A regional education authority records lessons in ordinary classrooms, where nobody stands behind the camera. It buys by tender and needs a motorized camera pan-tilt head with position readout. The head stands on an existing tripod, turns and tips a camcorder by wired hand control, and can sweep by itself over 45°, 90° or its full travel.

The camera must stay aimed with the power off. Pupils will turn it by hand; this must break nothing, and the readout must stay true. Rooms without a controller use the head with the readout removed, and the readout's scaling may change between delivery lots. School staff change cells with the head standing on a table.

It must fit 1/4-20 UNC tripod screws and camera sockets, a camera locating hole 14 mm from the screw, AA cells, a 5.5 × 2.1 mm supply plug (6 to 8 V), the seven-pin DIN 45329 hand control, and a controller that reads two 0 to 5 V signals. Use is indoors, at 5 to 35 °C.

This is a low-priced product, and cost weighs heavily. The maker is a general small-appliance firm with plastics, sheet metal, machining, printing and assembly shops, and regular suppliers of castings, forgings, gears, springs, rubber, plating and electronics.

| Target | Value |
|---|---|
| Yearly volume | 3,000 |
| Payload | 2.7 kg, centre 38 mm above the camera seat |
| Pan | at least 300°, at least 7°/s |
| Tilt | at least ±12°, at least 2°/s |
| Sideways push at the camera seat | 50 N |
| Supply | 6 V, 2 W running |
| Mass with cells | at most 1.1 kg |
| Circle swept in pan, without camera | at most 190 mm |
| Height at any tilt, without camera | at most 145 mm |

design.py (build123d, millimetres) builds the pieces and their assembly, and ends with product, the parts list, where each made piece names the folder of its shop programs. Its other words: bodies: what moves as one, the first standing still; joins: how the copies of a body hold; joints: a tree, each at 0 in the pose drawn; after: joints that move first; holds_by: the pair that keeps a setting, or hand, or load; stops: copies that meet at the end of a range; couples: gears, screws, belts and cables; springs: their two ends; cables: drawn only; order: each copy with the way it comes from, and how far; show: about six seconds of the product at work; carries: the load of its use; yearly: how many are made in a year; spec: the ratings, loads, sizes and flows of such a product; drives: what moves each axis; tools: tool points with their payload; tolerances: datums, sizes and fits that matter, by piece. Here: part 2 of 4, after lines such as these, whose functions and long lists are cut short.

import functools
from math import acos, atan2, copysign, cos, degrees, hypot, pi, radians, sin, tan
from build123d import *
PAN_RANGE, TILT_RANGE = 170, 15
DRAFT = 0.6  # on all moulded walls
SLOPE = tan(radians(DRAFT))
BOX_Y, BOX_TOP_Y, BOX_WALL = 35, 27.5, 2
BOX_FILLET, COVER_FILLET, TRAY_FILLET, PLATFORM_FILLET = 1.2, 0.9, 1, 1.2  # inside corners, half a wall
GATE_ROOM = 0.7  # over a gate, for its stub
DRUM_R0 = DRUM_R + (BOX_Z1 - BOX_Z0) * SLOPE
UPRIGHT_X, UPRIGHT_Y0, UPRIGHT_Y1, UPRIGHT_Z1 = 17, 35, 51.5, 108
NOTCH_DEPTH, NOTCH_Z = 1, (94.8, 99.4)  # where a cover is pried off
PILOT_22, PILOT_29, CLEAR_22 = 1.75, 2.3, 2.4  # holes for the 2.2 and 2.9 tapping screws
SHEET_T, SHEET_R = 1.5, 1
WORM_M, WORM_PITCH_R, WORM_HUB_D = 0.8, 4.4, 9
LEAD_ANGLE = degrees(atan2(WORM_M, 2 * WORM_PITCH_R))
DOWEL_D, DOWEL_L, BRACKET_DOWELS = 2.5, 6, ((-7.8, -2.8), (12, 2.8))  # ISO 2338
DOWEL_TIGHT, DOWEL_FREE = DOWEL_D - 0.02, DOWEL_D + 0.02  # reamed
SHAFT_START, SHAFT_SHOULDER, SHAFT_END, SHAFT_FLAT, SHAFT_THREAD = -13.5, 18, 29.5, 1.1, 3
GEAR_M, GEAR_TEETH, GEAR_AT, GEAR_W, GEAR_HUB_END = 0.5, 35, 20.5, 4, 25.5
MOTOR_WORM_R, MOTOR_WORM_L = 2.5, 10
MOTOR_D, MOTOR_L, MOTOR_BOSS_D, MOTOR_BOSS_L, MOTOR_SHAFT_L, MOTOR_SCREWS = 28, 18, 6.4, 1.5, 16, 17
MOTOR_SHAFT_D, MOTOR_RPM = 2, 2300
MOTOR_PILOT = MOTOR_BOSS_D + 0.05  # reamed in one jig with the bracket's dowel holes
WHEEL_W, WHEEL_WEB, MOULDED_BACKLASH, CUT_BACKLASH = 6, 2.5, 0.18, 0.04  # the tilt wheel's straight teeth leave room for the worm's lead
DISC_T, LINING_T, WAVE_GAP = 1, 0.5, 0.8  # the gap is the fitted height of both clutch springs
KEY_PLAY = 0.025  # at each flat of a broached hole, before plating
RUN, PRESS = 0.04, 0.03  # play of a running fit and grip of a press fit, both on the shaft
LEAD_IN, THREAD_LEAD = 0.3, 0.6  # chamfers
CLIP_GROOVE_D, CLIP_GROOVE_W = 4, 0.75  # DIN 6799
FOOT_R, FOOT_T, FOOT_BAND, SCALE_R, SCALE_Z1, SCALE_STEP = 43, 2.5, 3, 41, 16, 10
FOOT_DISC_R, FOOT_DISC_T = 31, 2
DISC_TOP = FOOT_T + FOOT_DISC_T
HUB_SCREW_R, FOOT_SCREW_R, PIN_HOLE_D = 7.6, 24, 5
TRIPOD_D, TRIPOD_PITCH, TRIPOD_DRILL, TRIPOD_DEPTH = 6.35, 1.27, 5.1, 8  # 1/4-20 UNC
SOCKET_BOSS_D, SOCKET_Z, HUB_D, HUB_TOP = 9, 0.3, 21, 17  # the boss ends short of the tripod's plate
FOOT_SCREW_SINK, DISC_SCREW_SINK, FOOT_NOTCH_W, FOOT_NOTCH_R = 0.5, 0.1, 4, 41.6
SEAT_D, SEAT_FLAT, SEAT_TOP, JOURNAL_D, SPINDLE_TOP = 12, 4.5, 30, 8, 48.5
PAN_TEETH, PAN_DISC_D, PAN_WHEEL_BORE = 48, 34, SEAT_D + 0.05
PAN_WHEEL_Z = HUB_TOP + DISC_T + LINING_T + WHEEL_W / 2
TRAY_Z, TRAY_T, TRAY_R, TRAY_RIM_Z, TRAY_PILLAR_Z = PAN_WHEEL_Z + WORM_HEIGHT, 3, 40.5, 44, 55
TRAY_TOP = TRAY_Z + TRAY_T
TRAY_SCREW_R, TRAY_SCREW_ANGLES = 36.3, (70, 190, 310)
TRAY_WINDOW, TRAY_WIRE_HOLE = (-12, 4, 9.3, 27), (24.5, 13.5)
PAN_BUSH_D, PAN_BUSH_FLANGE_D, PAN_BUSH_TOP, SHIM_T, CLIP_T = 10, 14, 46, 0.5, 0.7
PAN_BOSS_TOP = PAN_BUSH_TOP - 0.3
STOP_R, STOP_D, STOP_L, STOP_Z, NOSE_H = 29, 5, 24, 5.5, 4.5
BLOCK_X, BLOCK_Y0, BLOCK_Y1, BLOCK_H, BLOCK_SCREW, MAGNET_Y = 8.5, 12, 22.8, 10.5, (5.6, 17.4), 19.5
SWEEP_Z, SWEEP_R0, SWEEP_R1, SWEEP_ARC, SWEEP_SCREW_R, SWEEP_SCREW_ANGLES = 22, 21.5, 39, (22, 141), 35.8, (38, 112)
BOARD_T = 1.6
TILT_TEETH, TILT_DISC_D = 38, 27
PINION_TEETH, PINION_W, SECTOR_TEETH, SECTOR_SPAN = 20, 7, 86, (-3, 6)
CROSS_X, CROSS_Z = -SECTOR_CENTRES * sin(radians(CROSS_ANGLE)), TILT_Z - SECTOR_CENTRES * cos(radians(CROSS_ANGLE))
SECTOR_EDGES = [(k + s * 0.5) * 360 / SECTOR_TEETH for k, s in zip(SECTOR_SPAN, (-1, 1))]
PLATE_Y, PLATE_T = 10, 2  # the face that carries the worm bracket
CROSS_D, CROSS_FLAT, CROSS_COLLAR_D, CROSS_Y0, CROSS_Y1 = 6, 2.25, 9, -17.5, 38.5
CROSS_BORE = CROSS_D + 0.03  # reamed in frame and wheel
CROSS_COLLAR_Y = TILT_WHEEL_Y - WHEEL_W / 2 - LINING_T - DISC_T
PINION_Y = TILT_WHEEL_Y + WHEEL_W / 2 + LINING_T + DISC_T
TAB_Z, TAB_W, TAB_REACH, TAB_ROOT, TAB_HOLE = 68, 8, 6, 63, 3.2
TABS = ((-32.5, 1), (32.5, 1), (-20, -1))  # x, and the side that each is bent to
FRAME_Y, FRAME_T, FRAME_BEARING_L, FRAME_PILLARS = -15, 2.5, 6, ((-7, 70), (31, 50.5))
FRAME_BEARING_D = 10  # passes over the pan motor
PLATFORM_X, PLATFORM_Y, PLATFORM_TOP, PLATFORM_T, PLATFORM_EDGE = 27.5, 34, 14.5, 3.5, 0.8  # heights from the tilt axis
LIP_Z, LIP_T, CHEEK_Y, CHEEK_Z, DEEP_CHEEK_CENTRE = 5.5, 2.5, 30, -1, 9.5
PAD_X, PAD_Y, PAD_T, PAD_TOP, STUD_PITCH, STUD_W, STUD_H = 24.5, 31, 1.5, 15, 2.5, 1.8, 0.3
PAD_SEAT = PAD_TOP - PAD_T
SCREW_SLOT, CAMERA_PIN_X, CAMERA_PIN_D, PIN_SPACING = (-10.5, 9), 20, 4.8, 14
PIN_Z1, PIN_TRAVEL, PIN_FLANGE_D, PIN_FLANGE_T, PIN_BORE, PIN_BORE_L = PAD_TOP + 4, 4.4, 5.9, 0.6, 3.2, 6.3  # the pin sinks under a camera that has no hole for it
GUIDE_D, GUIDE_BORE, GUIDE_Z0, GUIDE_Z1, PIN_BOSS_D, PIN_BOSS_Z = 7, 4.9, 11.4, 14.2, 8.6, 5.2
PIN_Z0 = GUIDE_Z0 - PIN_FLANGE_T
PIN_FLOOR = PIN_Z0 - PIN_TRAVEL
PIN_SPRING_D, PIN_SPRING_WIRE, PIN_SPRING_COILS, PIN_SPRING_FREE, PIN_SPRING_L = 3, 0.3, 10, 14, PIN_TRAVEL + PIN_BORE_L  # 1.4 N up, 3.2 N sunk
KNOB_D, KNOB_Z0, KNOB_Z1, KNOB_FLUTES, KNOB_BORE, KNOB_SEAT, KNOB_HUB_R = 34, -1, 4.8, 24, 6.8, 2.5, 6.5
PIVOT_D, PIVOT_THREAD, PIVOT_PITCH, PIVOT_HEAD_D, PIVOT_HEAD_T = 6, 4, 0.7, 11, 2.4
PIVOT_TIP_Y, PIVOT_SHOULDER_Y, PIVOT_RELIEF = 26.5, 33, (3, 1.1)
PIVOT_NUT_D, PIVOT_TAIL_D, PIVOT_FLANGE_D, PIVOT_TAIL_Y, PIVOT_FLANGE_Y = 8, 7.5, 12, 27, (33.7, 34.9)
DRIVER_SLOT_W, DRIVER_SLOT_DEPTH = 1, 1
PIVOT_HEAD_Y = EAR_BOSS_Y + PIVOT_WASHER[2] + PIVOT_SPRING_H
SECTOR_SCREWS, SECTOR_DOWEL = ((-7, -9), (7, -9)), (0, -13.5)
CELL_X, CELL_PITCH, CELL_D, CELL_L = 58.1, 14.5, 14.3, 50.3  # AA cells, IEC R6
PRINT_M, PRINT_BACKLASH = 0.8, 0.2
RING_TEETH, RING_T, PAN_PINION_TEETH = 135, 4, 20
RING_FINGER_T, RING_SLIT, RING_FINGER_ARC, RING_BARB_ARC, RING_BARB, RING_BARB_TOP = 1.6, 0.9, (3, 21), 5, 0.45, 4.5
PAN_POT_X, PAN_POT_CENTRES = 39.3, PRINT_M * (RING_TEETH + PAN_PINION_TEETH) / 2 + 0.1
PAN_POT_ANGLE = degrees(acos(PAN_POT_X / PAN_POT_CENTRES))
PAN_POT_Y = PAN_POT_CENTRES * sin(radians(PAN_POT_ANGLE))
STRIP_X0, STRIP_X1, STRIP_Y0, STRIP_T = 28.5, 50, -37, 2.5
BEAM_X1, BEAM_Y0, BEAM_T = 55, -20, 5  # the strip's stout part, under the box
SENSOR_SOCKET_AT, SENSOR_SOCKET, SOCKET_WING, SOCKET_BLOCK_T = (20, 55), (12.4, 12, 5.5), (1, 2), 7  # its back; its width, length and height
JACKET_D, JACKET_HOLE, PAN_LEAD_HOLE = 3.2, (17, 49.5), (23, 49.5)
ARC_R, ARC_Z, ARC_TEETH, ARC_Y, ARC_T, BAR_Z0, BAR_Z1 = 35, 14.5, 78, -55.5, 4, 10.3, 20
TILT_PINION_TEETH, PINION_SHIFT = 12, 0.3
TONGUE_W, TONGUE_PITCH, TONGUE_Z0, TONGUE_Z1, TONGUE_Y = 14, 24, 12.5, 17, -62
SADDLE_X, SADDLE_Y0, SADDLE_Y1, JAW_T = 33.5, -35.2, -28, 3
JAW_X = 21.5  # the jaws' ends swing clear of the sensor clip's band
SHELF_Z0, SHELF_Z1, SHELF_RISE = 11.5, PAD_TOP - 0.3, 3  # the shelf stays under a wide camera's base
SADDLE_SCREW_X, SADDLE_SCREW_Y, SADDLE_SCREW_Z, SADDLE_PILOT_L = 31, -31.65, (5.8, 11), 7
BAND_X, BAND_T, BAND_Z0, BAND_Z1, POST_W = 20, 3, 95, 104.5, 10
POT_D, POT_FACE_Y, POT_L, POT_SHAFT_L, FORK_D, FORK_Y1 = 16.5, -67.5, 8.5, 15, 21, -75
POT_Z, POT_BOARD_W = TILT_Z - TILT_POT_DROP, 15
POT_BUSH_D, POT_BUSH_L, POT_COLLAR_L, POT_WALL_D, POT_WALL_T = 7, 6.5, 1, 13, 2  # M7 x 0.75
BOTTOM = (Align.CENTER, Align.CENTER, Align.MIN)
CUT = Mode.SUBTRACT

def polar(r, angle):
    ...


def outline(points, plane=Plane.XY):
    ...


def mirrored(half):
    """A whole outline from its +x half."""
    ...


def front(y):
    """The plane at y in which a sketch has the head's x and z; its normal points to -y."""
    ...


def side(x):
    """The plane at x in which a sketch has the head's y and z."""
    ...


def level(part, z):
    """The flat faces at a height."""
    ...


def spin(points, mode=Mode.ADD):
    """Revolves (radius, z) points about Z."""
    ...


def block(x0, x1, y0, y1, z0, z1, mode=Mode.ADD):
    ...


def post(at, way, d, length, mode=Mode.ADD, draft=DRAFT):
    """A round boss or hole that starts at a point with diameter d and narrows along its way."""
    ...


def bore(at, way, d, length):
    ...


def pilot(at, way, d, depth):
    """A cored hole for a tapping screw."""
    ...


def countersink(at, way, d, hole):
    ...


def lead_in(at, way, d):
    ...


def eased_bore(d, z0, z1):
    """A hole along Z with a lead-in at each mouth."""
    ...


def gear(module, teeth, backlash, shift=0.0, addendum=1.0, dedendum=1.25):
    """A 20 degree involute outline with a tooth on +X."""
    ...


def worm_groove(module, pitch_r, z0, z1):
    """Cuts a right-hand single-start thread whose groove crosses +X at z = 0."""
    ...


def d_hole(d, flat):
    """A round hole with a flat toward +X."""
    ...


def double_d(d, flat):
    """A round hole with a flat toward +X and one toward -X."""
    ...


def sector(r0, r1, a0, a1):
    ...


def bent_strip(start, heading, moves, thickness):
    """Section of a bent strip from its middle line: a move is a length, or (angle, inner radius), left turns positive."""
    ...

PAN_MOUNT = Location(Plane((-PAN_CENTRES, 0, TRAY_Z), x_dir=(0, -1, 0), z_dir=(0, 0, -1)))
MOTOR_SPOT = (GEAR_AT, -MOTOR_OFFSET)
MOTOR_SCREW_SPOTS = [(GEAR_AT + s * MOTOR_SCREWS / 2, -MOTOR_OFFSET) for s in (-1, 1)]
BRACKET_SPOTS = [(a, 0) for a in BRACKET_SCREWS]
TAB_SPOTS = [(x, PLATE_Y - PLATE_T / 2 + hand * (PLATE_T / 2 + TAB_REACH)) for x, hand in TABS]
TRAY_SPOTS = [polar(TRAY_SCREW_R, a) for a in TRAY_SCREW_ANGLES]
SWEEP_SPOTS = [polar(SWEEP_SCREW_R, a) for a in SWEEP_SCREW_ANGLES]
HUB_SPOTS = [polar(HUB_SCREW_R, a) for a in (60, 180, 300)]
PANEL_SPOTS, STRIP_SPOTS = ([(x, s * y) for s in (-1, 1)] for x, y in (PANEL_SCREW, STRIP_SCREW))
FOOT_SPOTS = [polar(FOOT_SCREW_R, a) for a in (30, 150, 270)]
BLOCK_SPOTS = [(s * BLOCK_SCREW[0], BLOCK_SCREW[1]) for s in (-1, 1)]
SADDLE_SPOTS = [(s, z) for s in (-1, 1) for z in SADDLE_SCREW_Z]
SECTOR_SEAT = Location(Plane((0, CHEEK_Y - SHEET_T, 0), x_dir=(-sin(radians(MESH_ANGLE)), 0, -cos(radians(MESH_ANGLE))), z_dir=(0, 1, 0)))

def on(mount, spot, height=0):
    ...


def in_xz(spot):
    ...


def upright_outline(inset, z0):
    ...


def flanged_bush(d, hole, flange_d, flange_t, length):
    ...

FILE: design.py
def make_worm_gear():
    z0, z1 = GEAR_AT - GEAR_W / 2, GEAR_AT + GEAR_W / 2
    with BuildPart() as part:
        extrude(Pos(0, 0, z0) * gear(GEAR_M, GEAR_TEETH, 0.05), GEAR_W, dir=(0, 0, 1))
        spin([(3.8, z1), (3.9, z1 - 1.6), (6.5, z1 - 1.6), (6.6, z1)], CUT)
        post((0, 0, SHAFT_SHOULDER), (0, 0, 1), 6, 1, draft=0)
        with BuildSketch(Plane.XY.offset(z1)):
            Rectangle(5.2, 5.2)
        extrude(amount=GEAR_HUB_END - z1, taper=DRAFT)
        extrude(Pos(0, 0, SHAFT_SHOULDER) * d_hole(SHAFT_THREAD + 0.1, SHAFT_FLAT + 0.05), 10, dir=(0, 0, 1), mode=CUT)
    return part.part


def make_motor_worm():
    """Pressed on the motor's knurled shaft."""
    with BuildPart() as part:
        Cylinder(MOTOR_WORM_R + GEAR_M, MOTOR_WORM_L)
        worm_groove(GEAR_M, MOTOR_WORM_R, -MOTOR_WORM_L / 2 - 1.6, MOTOR_WORM_L / 2 + 1.6)
        bore((0, 0, -MOTOR_WORM_L / 2), (0, 0, 1), MOTOR_SHAFT_D, MOTOR_WORM_L)
        lead_in((0, 0, -MOTOR_WORM_L / 2), (0, 0, 1), MOTOR_SHAFT_D)
    return part.part


def make_pan_wheel():
    """Free on the spindle and squeezed by the clutch; its teeth slant at the worm's lead angle."""
    teeth, twist = gear(WORM_M, PAN_TEETH, CUT_BACKLASH), degrees(WHEEL_W * tan(radians(LEAD_ANGLE)) / (WORM_M * PAN_TEETH))
    with BuildPart() as part:
        loft([Pos(0, 0, s * WHEEL_W / 2) * Rot(0, 0, s * twist) * teeth for s in (-1, 1)], ruled=True)
        eased_bore(PAN_WHEEL_BORE, -WHEEL_W / 2, WHEEL_W / 2)
    return part.part


def make_tilt_wheel():
    """Free on the cross shaft; rim and hub are squeezed by the clutch."""
    hub, rim = CROSS_D / 2 + 2.2, TILT_DISC_D / 2 - 2
    with BuildPart() as part:
        extrude(gear(WORM_M, TILT_TEETH, MOULDED_BACKLASH), WHEEL_W / 2, both=True)
        for s in (-1, 1):
            spin([(hub, s * WHEEL_W / 2), (hub + 0.3, s * WHEEL_WEB / 2), (rim - 0.3, s * WHEEL_WEB / 2), (rim, s * WHEEL_W / 2)], CUT)
        bore((0, 0, -WHEEL_W / 2), (0, 0, 1), CROSS_BORE, WHEEL_W)
        lead_in((0, 0, WHEEL_W / 2), (0, 0, -1), CROSS_BORE)
    return part.part


PAN_KEY, TILT_KEY = (SEAT_D + 0.1, SEAT_FLAT + KEY_PLAY), (CROSS_D + 0.1, CROSS_FLAT + KEY_PLAY)  # diameter and flats of the discs' holes


def clutch_disc(d, key):
    with BuildPart() as part:
        Cylinder(d / 2, DISC_T, align=BOTTOM)
        extrude(double_d(*key), DISC_T, dir=(0, 0, 1), mode=CUT)
    return part.part


def ring(d, hole, thickness):
    with BuildPart() as part:
        Cylinder(d / 2, thickness, align=BOTTOM)
        bore((0, 0, 0), (0, 0, 1), hole, thickness)
    return part.part


def make_pan_clutch_disc():
    return clutch_disc(PAN_DISC_D, PAN_KEY)


def make_tilt_clutch_disc():
    return clutch_disc(TILT_DISC_D, TILT_KEY)


def make_pan_lining():
    return ring(PAN_DISC_D, SEAT_D + 0.3, LINING_T)


def make_tilt_lining():
    return ring(TILT_DISC_D, CROSS_D + 0.3, LINING_T)


# ================================================================ pan
def make_foot():
    """The round foot; its rim carries the scale that shows in the pan window."""
    wall, lean = 1.8, (SCALE_Z1 - FOOT_BAND) * SLOPE
    with BuildPart() as part:
        spin([(SOCKET_BOSS_D / 2 + 0.15, 0), (FOOT_R - 1, 0), (FOOT_R, 1), (FOOT_R, FOOT_BAND), (SCALE_R, FOOT_BAND), (SCALE_R - lean, SCALE_Z1),
              (SCALE_R - wall + lean, SCALE_Z1), (SCALE_R - wall, FOOT_T + 0.8), (SCALE_R - wall - 0.8, FOOT_T), (SOCKET_BOSS_D / 2 + 0.15, FOOT_T)])
        ticks = []
        for angle in range(0, 360, SCALE_STEP):
            z = 9 if angle % 30 == 0 else 12
            notch = outline([(SCALE_R - 0.35, 0), (SCALE_R + 0.15, -0.5), (SCALE_R + 0.15, 0.5)], Plane.XY.offset(z))
            ticks.append(Rot(0, 0, angle) * Solid.extrude(notch, (-0.18, 0, 8)))
        add(ticks, mode=CUT)
        bore((PIN_SPACING, 0, 0), (0, 0, 1), PIN_HOLE_D, FOOT_T)
        block(-FOOT_R, FOOT_R, -FOOT_R, GATE_ROOM - FOOT_R, 0, FOOT_BAND, CUT)  # a flat for the gate, inside the ring
        block(-FOOT_NOTCH_W / 2, FOOT_NOTCH_W / 2, FOOT_NOTCH_R, FOOT_R, 0, FOOT_BAND, CUT)  # marks the pan's zero
        for x, y in FOOT_SPOTS:
            bore((x, y, 0), (0, 0, 1), 2.3, FOOT_T)
            bore((x, y, 0), (0, 0, 1), 4.6, FOOT_SCREW_SINK - 0.05)
            countersink((x, y, FOOT_SCREW_SINK - 0.05), (0, 0, 1), 4.6, 2.3)
    return part.part


DISC_SCREWS = (HUB_SPOTS, 2.2, 4.5 + 2 * DISC_SCREW_SINK), (BLOCK_SPOTS, 2.4, 3.8 + 2 * DISC_SCREW_SINK)  # places, hole, countersink


def disc_blank():
    with BuildSketch() as blank:
        Circle(FOOT_DISC_R)
        Circle(SOCKET_BOSS_D / 2 + 0.1, mode=CUT)
        with Locations((PIN_SPACING, 0)):
            Circle(PIN_HOLE_D / 2, mode=CUT)
    return blank.sketch


def make_foot_disc():
    with BuildPart() as part:
        extrude(disc_blank(), FOOT_DISC_T)
        for x, y in FOOT_SPOTS:
            bore((x, y, 0), (0, 0, 1), 2, FOOT_DISC_T)
        for spots, hole, head in DISC_SCREWS:
            for x, y in spots:
                bore((x, y, 0), (0, 0, 1), hole, FOOT_DISC_T)
                countersink((x, y, 0), (0, 0, 1), head, hole)
    return part.part


PAN_CLIP_Z = PAN_BUSH_TOP + 0.1 + SHIM_T
PAN_NUT_Z = PAN_WHEEL_Z + WHEEL_W / 2 + LINING_T + DISC_T + WAVE_GAP
TRIPOD_HOLE, HUB_SCREW_DEPTH, HUB_SCREW_HOLE, SPINDLE_GROOVE_D = 11.5, 6, 7.5, 6


def make_spindle():
    """Tripod socket 1/4-20 UNC, hub, clutch seat with M12 x 1 and two flats, and the pan journal."""
    r, groove = (JOURNAL_D - RUN) / 2, SPINDLE_GROOVE_D / 2
    with BuildPart() as part:
        spin([(TRIPOD_D / 2, SOCKET_Z), (SOCKET_BOSS_D / 2 - LEAD_IN, SOCKET_Z), (SOCKET_BOSS_D / 2, SOCKET_Z + LEAD_IN), (SOCKET_BOSS_D / 2, DISC_TOP), (HUB_D / 2, DISC_TOP), (HUB_D / 2, HUB_TOP), (SEAT_D / 2, HUB_TOP),
              (SEAT_D / 2, SEAT_TOP - THREAD_LEAD), (SEAT_D / 2 - THREAD_LEAD, SEAT_TOP), (r, SEAT_TOP), (r, PAN_CLIP_Z), (groove, PAN_CLIP_Z), (groove, PAN_CLIP_Z + CLIP_GROOVE_W), (r, PAN_CLIP_Z + CLIP_GROOVE_W),
              (r, SPINDLE_TOP - LEAD_IN), (r - LEAD_IN, SPINDLE_TOP), (0, SPINDLE_TOP), (0, TRIPOD_HOLE + 0.3 * TRIPOD_DRILL), (TRIPOD_DRILL / 2, TRIPOD_HOLE), (TRIPOD_DRILL / 2, TRIPOD_DEPTH), (TRIPOD_D / 2, TRIPOD_DEPTH)])
        for s in (-1, 1):
            block(*sorted((s * SEAT_FLAT, s * SEAT_D)), -SEAT_D, SEAT_D, HUB_TOP, SEAT_TOP, CUT)
        for x, y in HUB_SPOTS:
            bore((x, y, DISC_TOP), (0, 0, 1), 2, HUB_SCREW_DEPTH)
            bore((x, y, DISC_TOP), (0, 0, 1), 1.6, HUB_SCREW_HOLE)
    return part.part


def make_sweep_block():
    """Carries the magnet past the sweep contacts; its nose ends the pan at the stop pin."""
    nose = STOP_R * sin(radians(180 - PAN_RANGE)) - STOP_D / 2
    mid = (BLOCK_Y0 + BLOCK_Y1) / 2
    with BuildPart() as part:
        with BuildSketch():
            with Locations((0, mid)):
                RectangleRounded(2 * BLOCK_X, BLOCK_Y1 - BLOCK_Y0, 2.5)
        extrude(amount=BLOCK_H, taper=DRAFT)
        block(-nose, nose, BLOCK_Y1 - 1, FOOT_DISC_R - 0.3, 0, 3)
        with BuildSketch(Plane.XY.offset(3)):
            with Locations((0, (BLOCK_Y1 + FOOT_DISC_R - 1.3) / 2)):
                Rectangle(2 * nose, FOOT_DISC_R - BLOCK_Y1 + 0.7)
        extrude(amount=NOSE_H - 3, taper=DRAFT)
        with BuildSketch():
            with Locations((0, mid)):
                RectangleRounded(6, 7.4, 1)
        extrude(amount=BLOCK_H - 3.7, taper=1, mode=CUT)
        bore((0, MAGNET_Y, BLOCK_H), (0, 0, -1), 4.1, 2)
        lead_in((0, MAGNET_Y, BLOCK_H), (0, 0, -1), 4.1)
        for x, y in BLOCK_SPOTS:
            pilot((x, y, 0), (0, 0, 1), PILOT_22, 8.7)
    return part.part


@functools.cache
def tray_holes():
    """The holes that pass right through the pan tray."""
    with BuildPart() as part:
        post((0, 0, TRAY_Z), (0, 0, 1), PAN_BUSH_D, PAN_BOSS_TOP - TRAY_Z, draft=0)
        for x, y in TRAY_SPOTS:
            post((x, y, TRAY_PILLAR_Z - 2.2), (0, 0, 1), 3.2, 2.2, draft=0)
    return part.part


def make_pan_tray():
    with BuildPart() as part:
        lean = (TRAY_RIM_Z - TRAY_Z) * SLOPE
        spin([(0, TRAY_Z), (TRAY_R, TRAY_Z), (TRAY_R - lean, TRAY_RIM_Z), (TRAY_R - 2 + lean, TRAY_RIM_Z), (TRAY_R - 2, TRAY_TOP), (0, TRAY_TOP)])
        post((0, 0, TRAY_TOP), (0, 0, 1), PAN_BUSH_FLANGE_D + 0.2, PAN_BOSS_TOP - TRAY_TOP)
        for angle in (0, *TRAY_SCREW_ANGLES[1:]):
            way = Vector(*polar(1, angle), 0)
            extrude(outline(mirrored([(0.9, TRAY_TOP), (0.8, TRAY_TOP + 5)]), Plane(way * 6, x_dir=(*polar(1, angle + 90), 0), z_dir=way)), TRAY_R - 7.3, dir=way)
        with Locations(*[Rot(0, 0, angle) for angle in TRAY_SCREW_ANGLES]):
            post((TRAY_SCREW_R, 0, TRAY_Z), (0, 0, 1), 9.4, TRAY_PILLAR_Z - TRAY_Z)
        fillet(level(part, TRAY_TOP).edges(), TRAY_FILLET)
        # wall and bosses over the sweep board
        with BuildSketch(Plane.XY.offset(TRAY_Z)):
            for a0, a1 in ((SWEEP_ARC[0], TRAY_SCREW_ANGLES[0] - 9), (TRAY_SCREW_ANGLES[0] + 9, SWEEP_ARC[1])):
                SlotArc(Edge.make_circle(SWEEP_R1 - 0.9, start_angle=a0, end_angle=a1), 1.8)
        extrude(amount=SWEEP_Z - TRAY_Z, taper=DRAFT)
        with Locations(*[Rot(0, 0, angle) for angle in SWEEP_SCREW_ANGLES]):
            post((SWEEP_SCREW_R, 0, TRAY_Z), (0, 0, -1), 4.6, TRAY_Z - SWEEP_Z)
        # the stop pin's boss and its buttress
        post((0, -STOP_R, TRAY_Z), (0, 0, -1), 2 * STOP_D, TRAY_Z - SWEEP_Z + 1)
        with BuildSketch(Plane.XY.offset(TRAY_Z)):
            with Locations((9, -STOP_R)):
                SlotOverall(18, 2.4)
        extrude(amount=SWEEP_Z - TRAY_Z, taper=DRAFT)
        fillet(level(part, TRAY_Z)[0].inner_wires().edges(), TRAY_FILLET)
        # holes in the pillars and bosses
        for x, y in TRAY_SPOTS:
            post((x, y, TRAY_Z), (0, 0, 1), 6.4, TRAY_PILLAR_Z - 2.2 - TRAY_Z, CUT)
        for x, y in SWEEP_SPOTS:
            pilot((x, y, SWEEP_Z), (0, 0, 1), PILOT_22, 9)
        bore((0, -STOP_R, SWEEP_Z - 1), (0, 0, 1), STOP_D - PRESS, STOP_Z + STOP_L - SWEEP_Z + 1)
        lead_in((0, -STOP_R, SWEEP_Z - 1), (0, 0, 1), STOP_D - PRESS)
        post((0, -STOP_R, TRAY_TOP), (0, 0, -1), STOP_D, TRAY_T, CUT, 2)
        # seat of the worm bracket and the motor
        for spot in BRACKET_SPOTS:
            post(on(PAN_MOUNT, spot, -TRAY_T), (0, 0, 1), 4.6, 4)
            pilot(on(PAN_MOUNT, spot), (0, 0, 1), PILOT_22, 5.6)
        for spot in BRACKET_DOWELS:
            bore(on(PAN_MOUNT, spot), (0, 0, 1), DOWEL_TIGHT, TRAY_T)
        bore(on(PAN_MOUNT, MOTOR_SPOT), (0, 0, 1), MOTOR_PILOT, TRAY_T)
        for spot in MOTOR_SCREW_SPOTS:
            bore(on(PAN_MOUNT, spot), (0, 0, 1), 2.3, TRAY_T)
        block(*TRAY_WINDOW, TRAY_Z, TRAY_TOP, CUT)
        bore((*TRAY_WIRE_HOLE, TRAY_Z), (0, 0, 1), 6, TRAY_T)
        add(tray_holes(), mode=CUT)
        lead_in((0, 0, TRAY_Z), (0, 0, 1), PAN_BUSH_D)
    return part.part


PAN_BUSH = PAN_BUSH_D, JOURNAL_D, PAN_BUSH_FLANGE_D, TRAY_Z - SEAT_TOP - SHIM_T, PAN_BUSH_TOP - TRAY_Z


def make_pan_bush():
    """Knurled where it is pressed into the tray."""
    return flanged_bush(*PAN_BUSH)


SWEEP_NOTCH_R, REED_R, REED_ANGLES = 3.8, 26.5, (-45, -22.5, 0, 22.5, 45)


def make_sweep_board():
    """Hangs with its parts downward, so its angles count from -x."""
    with BuildPart() as part:
        with BuildSketch():
            add(sector(SWEEP_R0, SWEEP_R1, 180 - SWEEP_ARC[1], 180 - SWEEP_ARC[0]))
            with Locations(polar(TRAY_SCREW_R + 0.5, 180 - TRAY_SCREW_ANGLES[0])):
                Circle(SWEEP_NOTCH_R, mode=CUT)
            with Locations(*[(-x, y) for x, y in SWEEP_SPOTS]):
                Circle(1.2, mode=CUT)
        extrude(amount=BOARD_T)
    return part.part


# ================================================================ tilt
PLATE_OUTLINE = [(-8, 35), (9, 35), (24, 44.5), (36.5, 44.5), (36.5, TAB_ROOT), (26.5, TAB_ROOT), (26.5, 74.5), (-12, 74.5), (-12, TAB_ROOT), (-36.5, TAB_ROOT), (-36.5, 52)]
PLATE_SEATS = [((CROSS_X, CROSS_Z), CROSS_D), (in_xz(MOTOR_SPOT), MOTOR_PILOT), *[(in_xz(s), DOWEL_TIGHT) for s in BRACKET_DOWELS]]  # reamed
PLATE_HOLES = [*[(in_xz(s), 2.3) for s in MOTOR_SCREW_SPOTS], *[(s, TAB_HOLE) for s in FRAME_PILLARS]]
PLATE_TAPS = [(in_xz(s), 2) for s in BRACKET_SPOTS]
TAB_RISE = TAB_Z - PLATE_T - SHEET_R - TAB_ROOT
TAB_RUN = TAB_REACH - SHEET_R


def make_tilt_plate():
    with BuildPart() as part:
        extrude(outline(PLATE_OUTLINE, front(PLATE_Y)), PLATE_T, dir=(0, -1, 0))
        for (x, hand), (_, y) in zip(TABS, TAB_SPOTS):
            tab = bent_strip((PLATE_Y - PLATE_T / 2, TAB_ROOT), 90, [TAB_RISE, (-90 * hand, SHEET_R), TAB_RUN], PLATE_T)
            extrude(side(x) * tab, TAB_W / 2, both=True)
            post((x, y, TAB_Z), (0, 0, -1), TAB_W, PLATE_T, draft=0)
            bore((x, y, TAB_Z), (0, 0, -1), TAB_HOLE, PLATE_T)
        for (x, z), d in PLATE_SEATS + PLATE_HOLES + PLATE_TAPS:
            bore((x, PLATE_Y, z), (0, -1, 0), d, PLATE_T)
        lead_in((CROSS_X, PLATE_Y, CROSS_Z), (0, -1, 0), CROSS_D)
    return part.part


@functools.cache
def frame_holes():
    with BuildPart() as part:
        post((CROSS_X, FRAME_Y, CROSS_Z), (0, 1, 0), CROSS_BORE, FRAME_BEARING_L - LEAD_IN, draft=0)
        for x, z in FRAME_PILLARS:
            post((x, FRAME_Y, z), (0, 1, 0), 3.6, 12.5)
    return part.part


def make_motor_frame():
    """Stands on the tilt plate, steadies the motor's tail and bears the cross shaft."""
    motor, cross, (upper, lower) = in_xz(MOTOR_SPOT), (CROSS_X, CROSS_Z), FRAME_PILLARS
    with BuildPart() as part:
        with BuildSketch(front(FRAME_Y)):
            for a, b in ((upper, cross), (upper, motor), (cross, motor), (motor, lower)):
                with Locations(((a[0] + b[0]) / 2, (a[1] + b[1]) / 2)):
                    SlotCenterToCenter(hypot(b[0] - a[0], b[1] - a[1]), 8.6, rotation=degrees(atan2(b[1] - a[1], b[0] - a[0])))
            add(outline([cross, motor, upper]))
            with Locations(motor):
                Circle(5.5)
            with Locations(cross):
                Circle(FRAME_BEARING_D / 2)
        extrude(amount=-FRAME_T)
        post((CROSS_X, FRAME_Y + FRAME_T, CROSS_Z), (0, 1, 0), FRAME_BEARING_D, FRAME_BEARING_L - FRAME_T)
        post((motor[0], FRAME_Y + FRAME_T, motor[1]), (0, 1, 0), 10, 2.2)
        bore((motor[0], FRAME_Y + FRAME_T, motor[1]), (0, 1, 0), MOTOR_BOSS_D + 0.2, 3)
        for x, z in FRAME_PILLARS:
            post((x, FRAME_Y + FRAME_T, z), (0, 1, 0), 7, PLATE_Y - PLATE_T - FRAME_Y - FRAME_T)
            pilot((x, PLATE_Y - PLATE_T, z), (0, -1, 0), PILOT_29, 8.5)
        add(frame_holes(), mode=CUT)
        lead_in((CROSS_X, FRAME_Y + FRAME_BEARING_L, CROSS_Z), (0, -1, 0), CROSS_BORE)
        lead_in((motor[0], FRAME_Y + FRAME_T + 2.2, motor[1]), (0, -1, 0), MOTOR_BOSS_D + 0.2)
    return part.part


CROSS_CLIP_Y = FRAME_Y - 0.3 - CLIP_T
CROSS_GROOVE, CROSS_SHOULDER = (CROSS_CLIP_Y + CLIP_T - CLIP_GROOVE_W, CROSS_CLIP_Y + CLIP_T), PLATE_Y + 0.05
TILT_NUT_Y = PINION_Y + PINION_W + WAVE_GAP


def make_cross_shaft():
    """Z is the head's y. Journal, collar, and the clutch seat with M6 and two flats."""
    r, groove, (y0, y1) = (CROSS_D - RUN) / 2, CLIP_GROOVE_D / 2, CROSS_GROOVE
    with BuildPart() as part:
        spin([(0, CROSS_Y0), (r - LEAD_IN, CROSS_Y0), (r, CROSS_Y0 + LEAD_IN), (r, y0), (groove, y0), (groove, y1), (r, y1), (r, CROSS_SHOULDER), (CROSS_COLLAR_D / 2, CROSS_SHOULDER),
              (CROSS_COLLAR_D / 2, CROSS_COLLAR_Y), (CROSS_D / 2, CROSS_COLLAR_Y), (CROSS_D / 2, CROSS_Y1 - THREAD_LEAD), (CROSS_D / 2 - THREAD_LEAD, CROSS_Y1), (0, CROSS_Y1)])
        for s in (-1, 1):
            block(*sorted((s * CROSS_FLAT, s * CROSS_D)), -CROSS_D, CROSS_D, CROSS_COLLAR_Y, CROSS_Y1, CUT)
    return part.part


PINION_BORE, PINION_FLAT = CROSS_BORE, CROSS_FLAT + KEY_PLAY


def make_tilt_pinion():
    """Drives the sector."""
    with BuildPart() as part:
        extrude(gear(WORM_M, PINION_TEETH, CUT_BACKLASH), PINION_W, dir=(0, 0, 1))
        extrude(double_d(PINION_BORE, PINION_FLAT), PINION_W, dir=(0, 0, 1), mode=CUT)
        for z, toward in ((0, 1), (PINION_W, -1)):
            countersink((0, 0, z), (0, 0, toward), PINION_BORE + 2 * LEAD_IN, 4)
    return part.part


*SECTOR_HOLES, SECTOR_DOWEL_HOLE = [tuple((SECTOR_SEAT.inverse() * Pos(x, CHEEK_Y, z)).position)[:2] for x, z in (*SECTOR_SCREWS, SECTOR_DOWEL)]
SECTOR_TIP = WORM_M * (SECTOR_TEETH / 2 + 1)
SECTOR_HUB_R, SECTOR_STOP_R, SECTOR_HOLE_D = 8, 22, 3.4


def sector_blank(tip=SECTOR_TIP):
    a0, a1 = SECTOR_EDGES
    corners = [polar(tip, a1), polar(SECTOR_STOP_R, a1), (8, 11.5), (0, SECTOR_HUB_R)], [(0, -SECTOR_HUB_R), (9, -12.5), polar(SECTOR_STOP_R, a0), polar(tip, a0)]
    lines = [Edge.make_line(p, q) for run in corners for p, q in zip(run, run[1:])]
    return Face(Wire([*lines, Edge.make_three_point_arc((0, SECTOR_HUB_R), (-SECTOR_HUB_R, 0), (0, -SECTOR_HUB_R)), Edge.make_three_point_arc(polar(tip, a0), (tip, 0), polar(tip, a1))]))


def make_tilt_sector():
    """Centred on the pivot nut's tail, dowelled and bolted inside the deep cheek; X points at the pinion. Its radial edges meet the ends of the slot in the drum."""
    with BuildPart() as part:
        extrude(sector_blank(SECTOR_TIP + 1), SHEET_T, dir=(0, 0, 1))
        extrude(gear(WORM_M, SECTOR_TEETH, CUT_BACKLASH), SHEET_T, dir=(0, 0, 1), mode=Mode.INTERSECT)
        bore((0, 0, 0), (0, 0, 1), PIVOT_TAIL_D, SHEET_T)
        bore((*SECTOR_DOWEL_HOLE, 0), (0, 0, 1), DOWEL_FREE, SHEET_T)
        for x, y in SECTOR_HOLES:
            bore((x, y, 0), (0, 0, 1), SECTOR_HOLE_D, SHEET_T)
    return part.part


@functools.cache
def platform_holes(s):
    with BuildPart() as part:
        post((0, s * CHEEK_Y, 0), (0, s, 0), PIVOT_NUT_D, 6, draft=0)
        post((0, s * PIVOT_FLANGE_Y[0], 0), (0, -s, 0), PIVOT_NUT_D + 2 * LEAD_IN, LEAD_IN, draft=45)
        post((0, s * PIVOT_FLANGE_Y[0], 0), (0, s, 0), PIVOT_FLANGE_D + 0.4, CHEEK_Y + 6 - PIVOT_FLANGE_Y[0], draft=0)
        for x, z in SECTOR_SCREWS if s > 0 else ():
            post((x, CHEEK_Y, z), (0, 1, 0), 3.3, 6, draft=0)
            post((x, PLATFORM_Y - 0.3, z), (0, -1, 0), 6.8, 1.75, draft=45)
            post((x, PLATFORM_Y - 0.3, z), (0, 1, 0), 6.8, 2.3, draft=0)
    return part.part


SCREW_SLOT_W, PAD_SLOT_W, PAD_EYE_D = TRIPOD_D + 0.35, 9.4, GUIDE_D + 0.4

@functools.cache
def platform_blank():
    """As moulded; its origin is on the tilt axis."""
    edge, under, low = PLATFORM_EDGE, PLATFORM_TOP - PLATFORM_T, DEEP_CHEEK_CENTRE - PLATFORM_X - 1
    with BuildPart() as part:
        with BuildSketch(Plane.XY.offset(PLATFORM_TOP - edge)) as plan:
            RectangleRounded(2 * PLATFORM_X, 2 * PLATFORM_Y, 1.5)
        extrude(amount=edge, taper=45)
        extrude(plan.sketch, low - PLATFORM_TOP + edge, taper=DRAFT)
        with BuildPart(mode=CUT) as hollow:
            with BuildSketch(Plane.XY.offset(under)):
                Rectangle(2 * (PLATFORM_X - LIP_T), 2 * CHEEK_Y)
            extrude(amount=low - under - 1, taper=-DRAFT)
            fillet([edge for edge in hollow.edges() if edge.center().Z > low], PLATFORM_FILLET)
        # lips, the shallow near cheek with its eye, and the half-round far cheek
        block(-30, 30, -CHEEK_Y, CHEEK_Y, low, LIP_Z, CUT)
        with BuildSketch(front(-CHEEK_Y)):
            with Locations((0, (CHEEK_Z + low) / 2)):
                Rectangle(60, CHEEK_Z - low)
            Circle(7.5, mode=CUT)
        extrude(amount=6, mode=CUT)
        with BuildSketch(front(CHEEK_Y)):
            with Locations((0, (LIP_Z + low) / 2)):
                Rectangle(60, LIP_Z - low)
            with Locations((0, DEEP_CHEEK_CENTRE)):
                Circle(PLATFORM_X + 0.2, mode=CUT)
        extrude(amount=-6, mode=CUT)
        # the near cheek is thicker at its ends, for the saddle's screws
        with BuildSketch(Plane.XY.offset(under)):
            with Locations(*[(s * (PLATFORM_X - 4.1), -CHEEK_Y - 0.5) for s in (-1, 1)]):
                Rectangle(8, 2.4)
        extrude(amount=SADDLE_SCREW_Z[0] - 2.5 - under, taper=DRAFT)
        # flat seats for the sector
        for x, z in SECTOR_SCREWS:
            post((x, CHEEK_Y, z), (0, 1, 0), 5.5, 1, draft=-45)
        with BuildSketch(Plane.XY.offset(PAD_SEAT)):
            RectangleRounded(2 * PAD_X + 0.3, 2 * PAD_Y + 0.3, 3)
        extrude(amount=2, mode=CUT)
        with BuildSketch(Plane.XY.offset(under)):
            with Locations((sum(SCREW_SLOT) / 2, 0)):
                SlotCenterToCenter(SCREW_SLOT[1] - SCREW_SLOT[0], SCREW_SLOT_W)
        extrude(amount=PLATFORM_T, mode=CUT)
        # the locating pin's pocket, with a seat for its guide and a peg for its spring
        post((CAMERA_PIN_X, 0, under), (0, 0, -1), PIN_BOSS_D, under - PIN_BOSS_Z)
        with BuildSketch(Plane.XY.offset(under)):
            with Locations((PLATFORM_X - LIP_T - 0.5, 0)):
                Rectangle(3, 4)
        extrude(amount=LIP_Z - under, taper=DRAFT)
        post((CAMERA_PIN_X, 0, GUIDE_Z0), (0, 0, -1), PIN_FLANGE_D + 0.35, GUIDE_Z0 - PIN_FLOOR, CUT)
        post((CAMERA_PIN_X, 0, PIN_FLOOR), (0, 0, 1), PIN_SPRING_D - 2 * PIN_SPRING_WIRE - 0.2, 1.5, draft=10)
        bore((CAMERA_PIN_X, 0, GUIDE_Z0), (0, 0, 1), GUIDE_D, PAD_SEAT - GUIDE_Z0)
        lead_in((CAMERA_PIN_X, 0, PAD_SEAT), (0, 0, -1), GUIDE_D)
        for s in (-1, 1):
            add(platform_holes(s), mode=CUT)
    return part.part


def make_platform():
    with BuildPart() as part:
        add(platform_blank())
        # drilled in a jig: the sector's dowel hole and pilots for the saddle's screws
        bore((SECTOR_DOWEL[0], PLATFORM_Y, SECTOR_DOWEL[1]), (0, -1, 0), DOWEL_TIGHT, PLATFORM_Y - CHEEK_Y + 1)
        for s, z in SADDLE_SPOTS:
            bore((s * PLATFORM_X, SADDLE_SCREW_Y, z), (-s, 0, 0), PILOT_22, SADDLE_PILOT_L)
    return part.part


def make_pad():
    """One opening takes the screw's slot and the locating pin."""
    low, high = SCREW_SLOT
    off = lambda x, y, x0, x1: hypot(max(x0 - x, 0, x - x1), y)
    reach = lambda x, y: min(off(x, y, low, high) - PAD_SLOT_W / 2, off(x, y, high, CAMERA_PIN_X) - PAD_EYE_D / 2)
    grid = [(i * STUD_PITCH, (j + 0.5) * STUD_PITCH) for i in range(-9, 10) for j in range(-12, 12)]
    with BuildPart() as part:
        with BuildSketch():
            RectangleRounded(2 * PAD_X, 2 * PAD_Y, 3)
            for x0, x1, width in ((low, high, PAD_SLOT_W), (high, CAMERA_PIN_X, PAD_EYE_D)):
                with Locations(((x0 + x1) / 2, 0)):
                    SlotCenterToCenter(x1 - x0, width, mode=CUT)
        extrude(amount=PAD_T - STUD_H)
        stud = Solid.make_box(STUD_W, STUD_W, STUD_H, Plane((-STUD_W / 2, -STUD_W / 2, PAD_T - STUD_H)))
        add([stud.moved(Location((x, y, 0))) for x, y in grid if reach(x, y) > 1.5], clean=False)
    return part.part


def make_pivot_pin():
    """Z is the distance from the head's middle plane. A shoulder screw: it seats in the pivot nut, metal on metal, and turns in the upright's ear."""
    r, thread_r, top, (neck, neck_l) = (PIVOT_D - RUN) / 2, PIVOT_THREAD / 2, PIVOT_HEAD_Y + PIVOT_HEAD_T, PIVOT_RELIEF
    with BuildPart() as part:
        spin([(0, PIVOT_TIP_Y), (thread_r - THREAD_LEAD, PIVOT_TIP_Y), (thread_r, PIVOT_TIP_Y + THREAD_LEAD), (thread_r, PIVOT_SHOULDER_Y - neck_l), (neck / 2, PIVOT_SHOULDER_Y - neck_l),
              (neck / 2, PIVOT_SHOULDER_Y), (r - LEAD_IN, PIVOT_SHOULDER_Y), (r, PIVOT_SHOULDER_Y + LEAD_IN), (r, PIVOT_HEAD_Y), (PIVOT_HEAD_D / 2, PIVOT_HEAD_Y), (PIVOT_HEAD_D / 2, top), (0, top)])
        block(-PIVOT_HEAD_D, PIVOT_HEAD_D, -DRIVER_SLOT_W / 2, DRIVER_SLOT_W / 2, top - DRIVER_SLOT_DEPTH, top, CUT)
    return part.part


PIVOT_NUT_OUTSIDE = [(PIVOT_TAIL_D - RUN / 2 - 2 * LEAD_IN, PIVOT_TAIL_Y), (PIVOT_TAIL_D - RUN / 2, PIVOT_TAIL_Y + LEAD_IN), (PIVOT_TAIL_D - RUN / 2, CHEEK_Y), (PIVOT_NUT_D + PRESS, CHEEK_Y + LEAD_IN),
                     (PIVOT_NUT_D + PRESS, PIVOT_FLANGE_Y[0]), (PIVOT_FLANGE_D, PIVOT_FLANGE_Y[0])]  # diameter and place


def make_pivot_nut():
    """Knurled and pressed into a cheek from outside. Its flange is the thrust face, its tail centres the sector, and its counterbore the pin."""
    face = PIVOT_FLANGE_Y[1]
    with BuildPart() as part:
        spin([(PIVOT_THREAD / 2, PIVOT_TAIL_Y), *[(d / 2, y) for d, y in PIVOT_NUT_OUTSIDE], (PIVOT_FLANGE_D / 2, face), (PIVOT_THREAD / 2, face)])
        bore((0, 0, face), (0, 0, -1), PIVOT_D, face - PIVOT_SHOULDER_Y)
        lead_in((0, 0, face), (0, 0, -1), PIVOT_D)
    return part.part


CAMERA_HEAD_D, CAMERA_HEAD_Z, CAMERA_GROOVE = 10, 0.5, (PAD_SEAT + 0.15, PAD_SEAT + 0.15 + CLIP_GROOVE_W)
CAMERA_SCREW_TIP, KNURL_TOP = PAD_TOP + 4.5, PLATFORM_TOP - PLATFORM_T - 1.5


def make_camera_screw():
    """1/4-20 UNC, standing 4.5 over the pad; the knob is moulded round its knurl, and an E-clip keeps it."""
    r, knurl, head, groove, (z0, z1) = TRIPOD_D / 2, KNOB_BORE / 2, CAMERA_HEAD_D / 2, CLIP_GROOVE_D / 2, CAMERA_GROOVE
    with BuildPart() as part:
        spin([(0, CAMERA_HEAD_Z), (head, CAMERA_HEAD_Z), (head, KNOB_SEAT), (knurl, KNOB_SEAT), (knurl, KNURL_TOP), (r, KNURL_TOP), (r, z0), (groove, z0), (groove, z1), (r, z1),
              (r, CAMERA_SCREW_TIP - THREAD_LEAD), (r - THREAD_LEAD, CAMERA_SCREW_TIP), (0, CAMERA_SCREW_TIP)])
    return part.part


def make_camera_knob():
    r, top = KNOB_D / 2, PLATFORM_TOP - PLATFORM_T
    with BuildPart() as part:
        spin([(KNOB_BORE / 2, KNOB_SEAT), (r - 2.6, KNOB_SEAT), (r - 2.5, KNOB_Z0), (r, KNOB_Z0), (r - 0.1, KNOB_Z1), (KNOB_HUB_R, KNOB_Z1), (KNOB_HUB_R - 0.1, top), (TRIPOD_D / 2, top), (TRIPOD_D / 2, KNURL_TOP), (KNOB_BORE / 2, KNURL_TOP)])
        for k in range(KNOB_FLUTES):
            post((*polar(r + 0.6, k * 360 / KNOB_FLUTES), KNOB_Z1), (0, 0, -1), 3, KNOB_Z1 - KNOB_Z0, CUT)
    return part.part


def make_camera_pin():
    """Hollow for its spring; the flange stops under the guide and on the pocket's floor."""
    r, flange, hollow, seat = CAMERA_PIN_D / 2, PIN_FLANGE_D / 2, PIN_BORE / 2, PIN_Z0 + PIN_BORE_L
    with BuildPart() as part:
        spin([(0, seat), (hollow, seat), (hollow, PIN_Z0), (flange, PIN_Z0), (flange, GUIDE_Z0), (r, GUIDE_Z0), (r, PIN_Z1 - THREAD_LEAD), (r - THREAD_LEAD, PIN_Z1), (0, PIN_Z1)])
    return part.part


def make_pin_guide():
    """Knurled, and pressed into the platform over the pin."""
    r = (GUIDE_D + PRESS) / 2
    with BuildPart() as part:
        spin([(GUIDE_BORE / 2, GUIDE_Z0), (r - LEAD_IN / 2, GUIDE_Z0), (r, GUIDE_Z0 + LEAD_IN), (r, GUIDE_Z1), (GUIDE_BORE / 2, GUIDE_Z1)])
    return part.part


def make_pin_spring():
    return ring(PIN_SPRING_D, PIN_SPRING_D - 2 * PIN_SPRING_WIRE, PIN_SPRING_L)


# ================================================================ printed feedback
def make_pan_ring():
    """Goes on and comes off by hand, over four sprung fingers."""
    r, (root, tip) = FOOT_R + 0.05, RING_FINGER_ARC
    lip, back = r - RING_BARB, r + RING_FINGER_T
    with BuildPart() as part:
        extrude(gear(PRINT_M, RING_TEETH, PRINT_BACKLASH, addendum=0.9), RING_T, dir=(0, 0, 1))
        # a lip lies under the foot's chamfer, and a key stands in its notch
        spin([(0, 0), (lip, 0), (lip, 1.02 - RING_BARB), (r, 1.02), (r, RING_T - LEAD_IN), (r + LEAD_IN, RING_T), (0, RING_T)], CUT)
        key = mirrored([(FOOT_NOTCH_W / 2 - 0.15, FOOT_NOTCH_R + 0.2), (FOOT_NOTCH_W / 2 - 0.15, FOOT_R + 1)])
        extrude(Rot(0, 0, -PAN_POT_ANGLE) * outline(key), RING_T, dir=(0, 0, 1))
        # a pair of fingers under each box; their barbs catch over the foot's band
        barb = outline([(r, FOOT_BAND - 0.03), (lip, FOOT_BAND + 0.5), (lip, FOOT_BAND + 0.75), (r, RING_BARB_TOP), (back, RING_BARB_TOP), (back, FOOT_BAND - 0.03)], Plane.XZ)
        for middle in (-PAN_POT_ANGLE, 180 - PAN_POT_ANGLE):
            for hand in (-1, 1):
                span = lambda a, b: sorted((middle + hand * a, middle + hand * b))
                free = tip + degrees(RING_SLIT / r)
                for slit in (sector(back, back + RING_SLIT, *span(root, free)), sector(lip - 1, back, *span(tip, free))):
                    extrude(slit, RING_T, dir=(0, 0, 1), mode=CUT)
                revolve(Rot(0, 0, span(tip - RING_BARB_ARC, tip)[0]) * barb, Axis.Z, RING_BARB_ARC)
    return part.part


def make_pan_sensor_pinion():
    with BuildPart() as part:
        extrude(gear(PRINT_M, PAN_PINION_TEETH, PRINT_BACKLASH, addendum=0.9), RING_T, dir=(0, 0, 1))
        extrude(d_hole(4.2, 1.6), RING_T, dir=(0, 0, 1), mode=CUT)
        countersink((0, 0, 0), (0, 0, 1), 4.8, 3)
    return part.part


def make_pan_sensor_strip():
    """Screwed under the battery box; its top face is z = 0. The sensor socket lies in a channel, so that a plug pushes along the strip."""
    (x, y), (wide, long, high), (wing, wing_l), wall = SENSOR_SOCKET_AT, SENSOR_SOCKET, SOCKET_WING, 3
    with BuildPart() as part:
        block(STRIP_X0, STRIP_X1, STRIP_Y0, BEAM_Y0, -STRIP_T, 0)
        with BuildSketch():
            add(outline([(STRIP_X0, BEAM_Y0), (BEAM_X1, BEAM_Y0), (BEAM_X1, BOX_Y), (PAN_POT_X, y + 3), (x, y + 3), (x, BOX_Y), (STRIP_X0, BOX_Y - 8)]))
            with Locations((PAN_POT_X, PAN_POT_Y)):
                Circle(12.5)
        extrude(amount=-BEAM_T)
        block(x - wide / 2 - wall, x + wide / 2 + wall, y - 9, y + long, -SOCKET_BLOCK_T, 0)
        bore((0, 0, 0), (0, 0, -1), 2 * DRUM_R0 + 0.8, SOCKET_BLOCK_T)
        bore((PAN_POT_X, PAN_POT_Y, 0), (0, 0, -1), 8.3, STRIP_T)
        bore((PAN_POT_X, PAN_POT_Y, -STRIP_T), (0, 0, -1), 16, SOCKET_BLOCK_T)
        for spot in STRIP_SPOTS:
            bore((*spot, 0), (0, 0, -1), 2.5, STRIP_T)
            countersink((*spot, -STRIP_T), (0, 0, 1), 3.8, 2.5)
            bore((*spot, -STRIP_T), (0, 0, -1), 4.6, BEAM_T)
        # the socket's channel, slots for its wings, and room for the leads; the jacket's hole grips it
        for half, y0, y1, top in ((wide / 2 + 0.1, y - 0.1, y + long, high), (wide / 2 + wing + 0.1, y - 0.1, y + wing_l + 0.1, high), (wide / 2 - 1, y - 7.5, y, high - 1)):
            block(x - half, x + half, y0, y1, -SOCKET_BLOCK_T, top - SOCKET_BLOCK_T, CUT)
        for spot in (JACKET_HOLE, PAN_LEAD_HOLE):
            bore((*spot, 0), (0, 0, -1), JACKET_D, SOCKET_BLOCK_T)
    return part.part


TONGUES = [k * TONGUE_PITCH for k in (-1, 0, 1)]


def make_saddle():
    """Its two legs hook round the ends of the platform's near cheek and are screwed to them; its shelf reaches over the upright to the half ring."""
    play = 0.1
    with BuildPart() as part:
        leg = [(SADDLE_X, SHELF_Z1), (SADDLE_X, CHEEK_Z + 1), (SADDLE_X - 3.5, CHEEK_Z - JAW_T), (JAW_X, CHEEK_Z - JAW_T), (JAW_X, CHEEK_Z - 2 * play),
               (PLATFORM_X + play, CHEEK_Z - 2 * play), (PLATFORM_X + play, SHELF_Z1)]
        for s in (-1, 1):
            extrude(outline([(s * x, z) for x, z in leg], front(SADDLE_Y1)), SADDLE_Y1 - SADDLE_Y0, dir=(0, -1, 0))
            gusset = [(SADDLE_Y0, SHELF_Z0), (SADDLE_Y0, SHELF_Z0 - 7), (SADDLE_Y0 - 10, SHELF_Z0)]
            extrude(outline(gusset, side(s * SADDLE_X)), SADDLE_X - PLATFORM_X - play, dir=(-s, 0, 0))
        edge = -PLATFORM_Y - 3 * play
        shelf = [(edge, SHELF_Z1), (edge, SHELF_Z0), (ARC_Y, SHELF_Z0), (ARC_Y, TONGUE_Z1), (ARC_Y + 0.8, TONGUE_Z1), (ARC_Y + SHELF_RISE, SHELF_Z1)]
        extrude(outline(shelf, Plane.YZ), SADDLE_X, both=True)
        for x in TONGUES:
            block(x - TONGUE_W / 2, x + TONGUE_W / 2, TONGUE_Y, ARC_Y, TONGUE_Z0, TONGUE_Z1)
        chamfer(part.faces().filter_by(Plane.XZ).group_by(Axis.Y)[0].edges(), 0.5)
        # a channel for the camera's lead, and the groove across each leg
        block(TONGUES[0] - 3, TONGUES[0] + 5.5, TONGUE_Y, ARC_Y + 10, TONGUE_Z0 + 1.5, TONGUE_Z1, CUT)
        for s in (-1, 1):
            block(*sorted((s * PLATFORM_X, s * SADDLE_X)), SADDLE_Y0, SADDLE_Y0 + 1, 2.2, 3.4, CUT)
        # sunk screw holes
        for s, z in SADDLE_SPOTS:
            head = (s * SADDLE_SCREW_X, SADDLE_SCREW_Y, z)
            bore(head, (s, 0, 0), 4.2, SADDLE_X - SADDLE_SCREW_X)
            bore(head, (-s, 0, 0), 2.5, SADDLE_SCREW_X - PLATFORM_X)
            countersink(head, (-s, 0, 0), 3.8, 2.5)
    return part.part


def make_half_ring():
    """X and Y are the platform's x and z. The teeth are centred 14.5 over the tilt axis."""
    with BuildPart() as part:
        with BuildSketch():
            with Locations((0, ARC_Z)):
                Circle(ARC_R)
                add(Rot(0, 0, -90 + 180 / ARC_TEETH) * gear(PRINT_M, ARC_TEETH, -PRINT_BACKLASH, PINION_SHIFT, addendum=1.2, dedendum=0.9), mode=CUT)
            add(outline(mirrored([(40, BAR_Z0), (40, 60)])), mode=CUT)
            add(outline(mirrored([((ARC_R ** 2 - (ARC_Z - BAR_Z0) ** 2) ** 0.5, BAR_Z0), (ARC_R, ARC_Z), (ARC_R, BAR_Z1)])))
            with Locations(*[(x, (TONGUE_Z0 + TONGUE_Z1) / 2) for x in TONGUES]):
                Rectangle(TONGUE_W + 0.2, TONGUE_Z1 - TONGUE_Z0 + 0.2, mode=CUT)
        extrude(amount=ARC_T)
    return part.part


def make_tilt_sensor_pinion():
    with BuildPart() as part:
        extrude(gear(PRINT_M, TILT_PINION_TEETH, PRINT_BACKLASH / 2, PINION_SHIFT, addendum=0.8, dedendum=1.1), ARC_T + 2.5, dir=(0, 0, 1))
        eased_bore(5.92, 0, ARC_T + 2.5)
    return part.part


def make_sensor_clip():
    """A band that sits on the upright's shoulders and snaps into its pry notches, a post, a fork round the potentiometer's can, and a wall for its bush and nut."""
    face, back, tip, crest = -UPRIGHT_Y1, 0.05 - UPRIGHT_Y0 - NOTCH_DEPTH, 0.75 - UPRIGHT_Y0, UPRIGHT_X - 0.7
    with BuildPart() as part:
        block(-BAND_X, BAND_X, face - BAND_T, tip, BAND_Z0, BAND_Z1)
        extrude(outline(upright_outline(0, BAND_Z0 - 1), front(tip)), tip - face, dir=(0, -1, 0), taper=DRAFT, mode=CUT)
        # the barbs keep the band from riding up as well
        for s in (-1, 1):
            with BuildPart():
                barb = [(s * UPRIGHT_X, back), (s * crest, back), (s * crest, back + 0.3), (s * UPRIGHT_X, tip)]
                extrude(outline(barb, Plane.XY.offset(BAND_Z0)), NOTCH_Z[1] - BAND_Z0, dir=(0, 0, 1))
                slope = [(s * UPRIGHT_X, NOTCH_Z[1] - 0.05), (s * crest, NOTCH_Z[1] - 0.75), (s * crest, NOTCH_Z[1]), (s * UPRIGHT_X, NOTCH_Z[1])]
                extrude(outline(slope, front(back)), tip - back, dir=(0, 1, 0), mode=CUT)
        block(-POST_W / 2, POST_W / 2, FORK_Y1, face - BAND_T, POT_Z + POT_D / 2 + 1.2, BAND_Z1)
        with BuildSketch(front(POT_FACE_Y)) as fork:
            with Locations((0, POT_Z)):
                Circle(FORK_D / 2)
                Polygon(*mirrored([polar(FORK_D / 2, 45), (POST_W / 2, FORK_D / 2 ** 0.5 - POST_W / 2)]), align=None)
                Circle(POT_D / 2 + 0.15, mode=CUT)
                # the tips take the terminal board between them, so that the can doesn't turn
                Rectangle(POT_BOARD_W + 0.3, FORK_D, align=(Align.CENTER, Align.MAX), mode=CUT)
            add(outline([(0, POT_Z), (-20, POT_Z - 16), (20, POT_Z - 16)]), mode=CUT)
            fillet(fork.vertices().filter_by_position(Axis.Y, 0, POT_Z - 5), 0.4)
        extrude(amount=POT_FACE_Y - FORK_Y1)
        # the wall
        with BuildSketch(front(POT_FACE_Y + POT_COLLAR_L)):
            with Locations((0, POT_Z)):
                Circle(POT_WALL_D / 2)
                Rectangle(POST_W, POT_D, align=(Align.CENTER, Align.MIN))
                Circle(POT_BUSH_D / 2 + 0.15, mode=CUT)
            add(outline(mirrored([(POST_W, BAND_Z1), (POST_W, BAND_Z1 + 5)])), mode=CUT)
        extrude(amount=-POT_WALL_T)
    return part.part


# ================================================================ bought parts
def cross_recess(top, size):
    for x, y in ((size / 2, size / 9), (size / 9, size / 2)):
        block(-x, x, -y, y, top - size / 3, top + 0.1, CUT)


def make_pan_screw(d, length, head_d, head_h, point=False):
    tip = [(0.1 * d, -length), (d / 2, -length + 0.8 * d)] if point else [(0.38 * d, -length), (d / 2, -length + 0.12 * d)]
    with BuildPart() as part:
        spin([(0, -length), *tip, (d / 2, 0), (head_d / 2, 0), (head_d / 2, 0.5 * head_h), (0.43 * head_d, 0.8 * head_h), (0.3 * head_d, head_h), (0, head_h)])
        cross_recess(head_h, d)
    return part.part


def make_sunk_screw(d, length, head_d, point=False):
    tip = [(0.1 * d, -length), (d / 2, -length + 0.8 * d)] if point else [(0.4 * d, -length), (d / 2, -length + 0.1 * d)]
    with BuildPart() as part:
        spin([(0, -length), *tip, (d / 2, (d - head_d) / 2), (head_d / 2, 0), (0, 0)])
        if point:
            cross_recess(0, 0.9 * d)
        else:
            with BuildSketch():
                RegularPolygon(d / 3, 6, major_radius=False)
            extrude(amount=-0.44 * d, mode=CUT)
    return part.part


def make_set_screw(d, length):
    with BuildPart() as part:
        spin([(0, -length), (0.38 * d, -length), (d / 2, -length + 0.12 * d), (d / 2, 0), (0, 0)])
        with BuildSketch():
            RegularPolygon(d / 4, 6, major_radius=False)
        extrude(amount=-0.4 * length, mode=CUT)
    return part.part


def make_nut(d, flats, height):
    with BuildPart() as part:
        with BuildSketch():
            RegularPolygon(flats / 2, 6, major_radius=False)
        extrude(amount=height)
        edge = min(flats / 16, height / 5)
        spin([(d / 2, 0), (flats / 2, 0), (flats * 0.58, edge), (flats * 0.58, height - edge), (flats / 2, height), (d / 2, height)], Mode.INTERSECT)
    return part.part


def make_lock_nut(d, flats, height, collar_top):
    with BuildPart() as part:
        add(make_nut(d, flats, height))
        spin([(d / 2, height), (0.47 * flats, height), (0.4 * flats, collar_top), (d / 2, collar_top)])
    return part.part


def make_wave_washer(d, hole, thickness, height, waves):
    """At its fitted height."""
    rise = (height - thickness) / 2
    rim = lambda r: Edge.make_spline([(*polar(r, a), rise * (1 - cos(radians(waves * a)))) for a in range(0, 360, 10)], periodic=True)
    with BuildPart() as part:
        add(Solid.extrude(Face.make_surface_from_curves(rim(hole / 2), rim(d / 2)), (0, 0, thickness)))
    return part.part


def make_e_clip(groove, d):
    with BuildPart() as part:
        Cylinder(d / 2, CLIP_T, align=BOTTOM)
        bore((0, 0, 0), (0, 0, 1), groove, CLIP_T)
        block(0, d, -0.42 * groove, 0.42 * groove, 0, CLIP_T, CUT)
    return part.part


def make_pin(d, length):
    with BuildPart() as part:
        Cylinder(d / 2, length, align=BOTTOM)
        chamfer(part.edges().filter_by(GeomType.CIRCLE), min(d, length) / 10)
    return part.part


def make_cell():
    with BuildPart() as part:
        r = CELL_D / 2
        spin([(0, 0), (r - 0.4, 0), (r, 0.5), (r, 48.6), (r - 0.4, 49.1), (2.55, 49.1), (2.55, CELL_L), (0, CELL_L)])
    return part.part


MOTOR_TAGS = [(*polar(10, a), -MOTOR_L - 2) for a in (103, 147)]
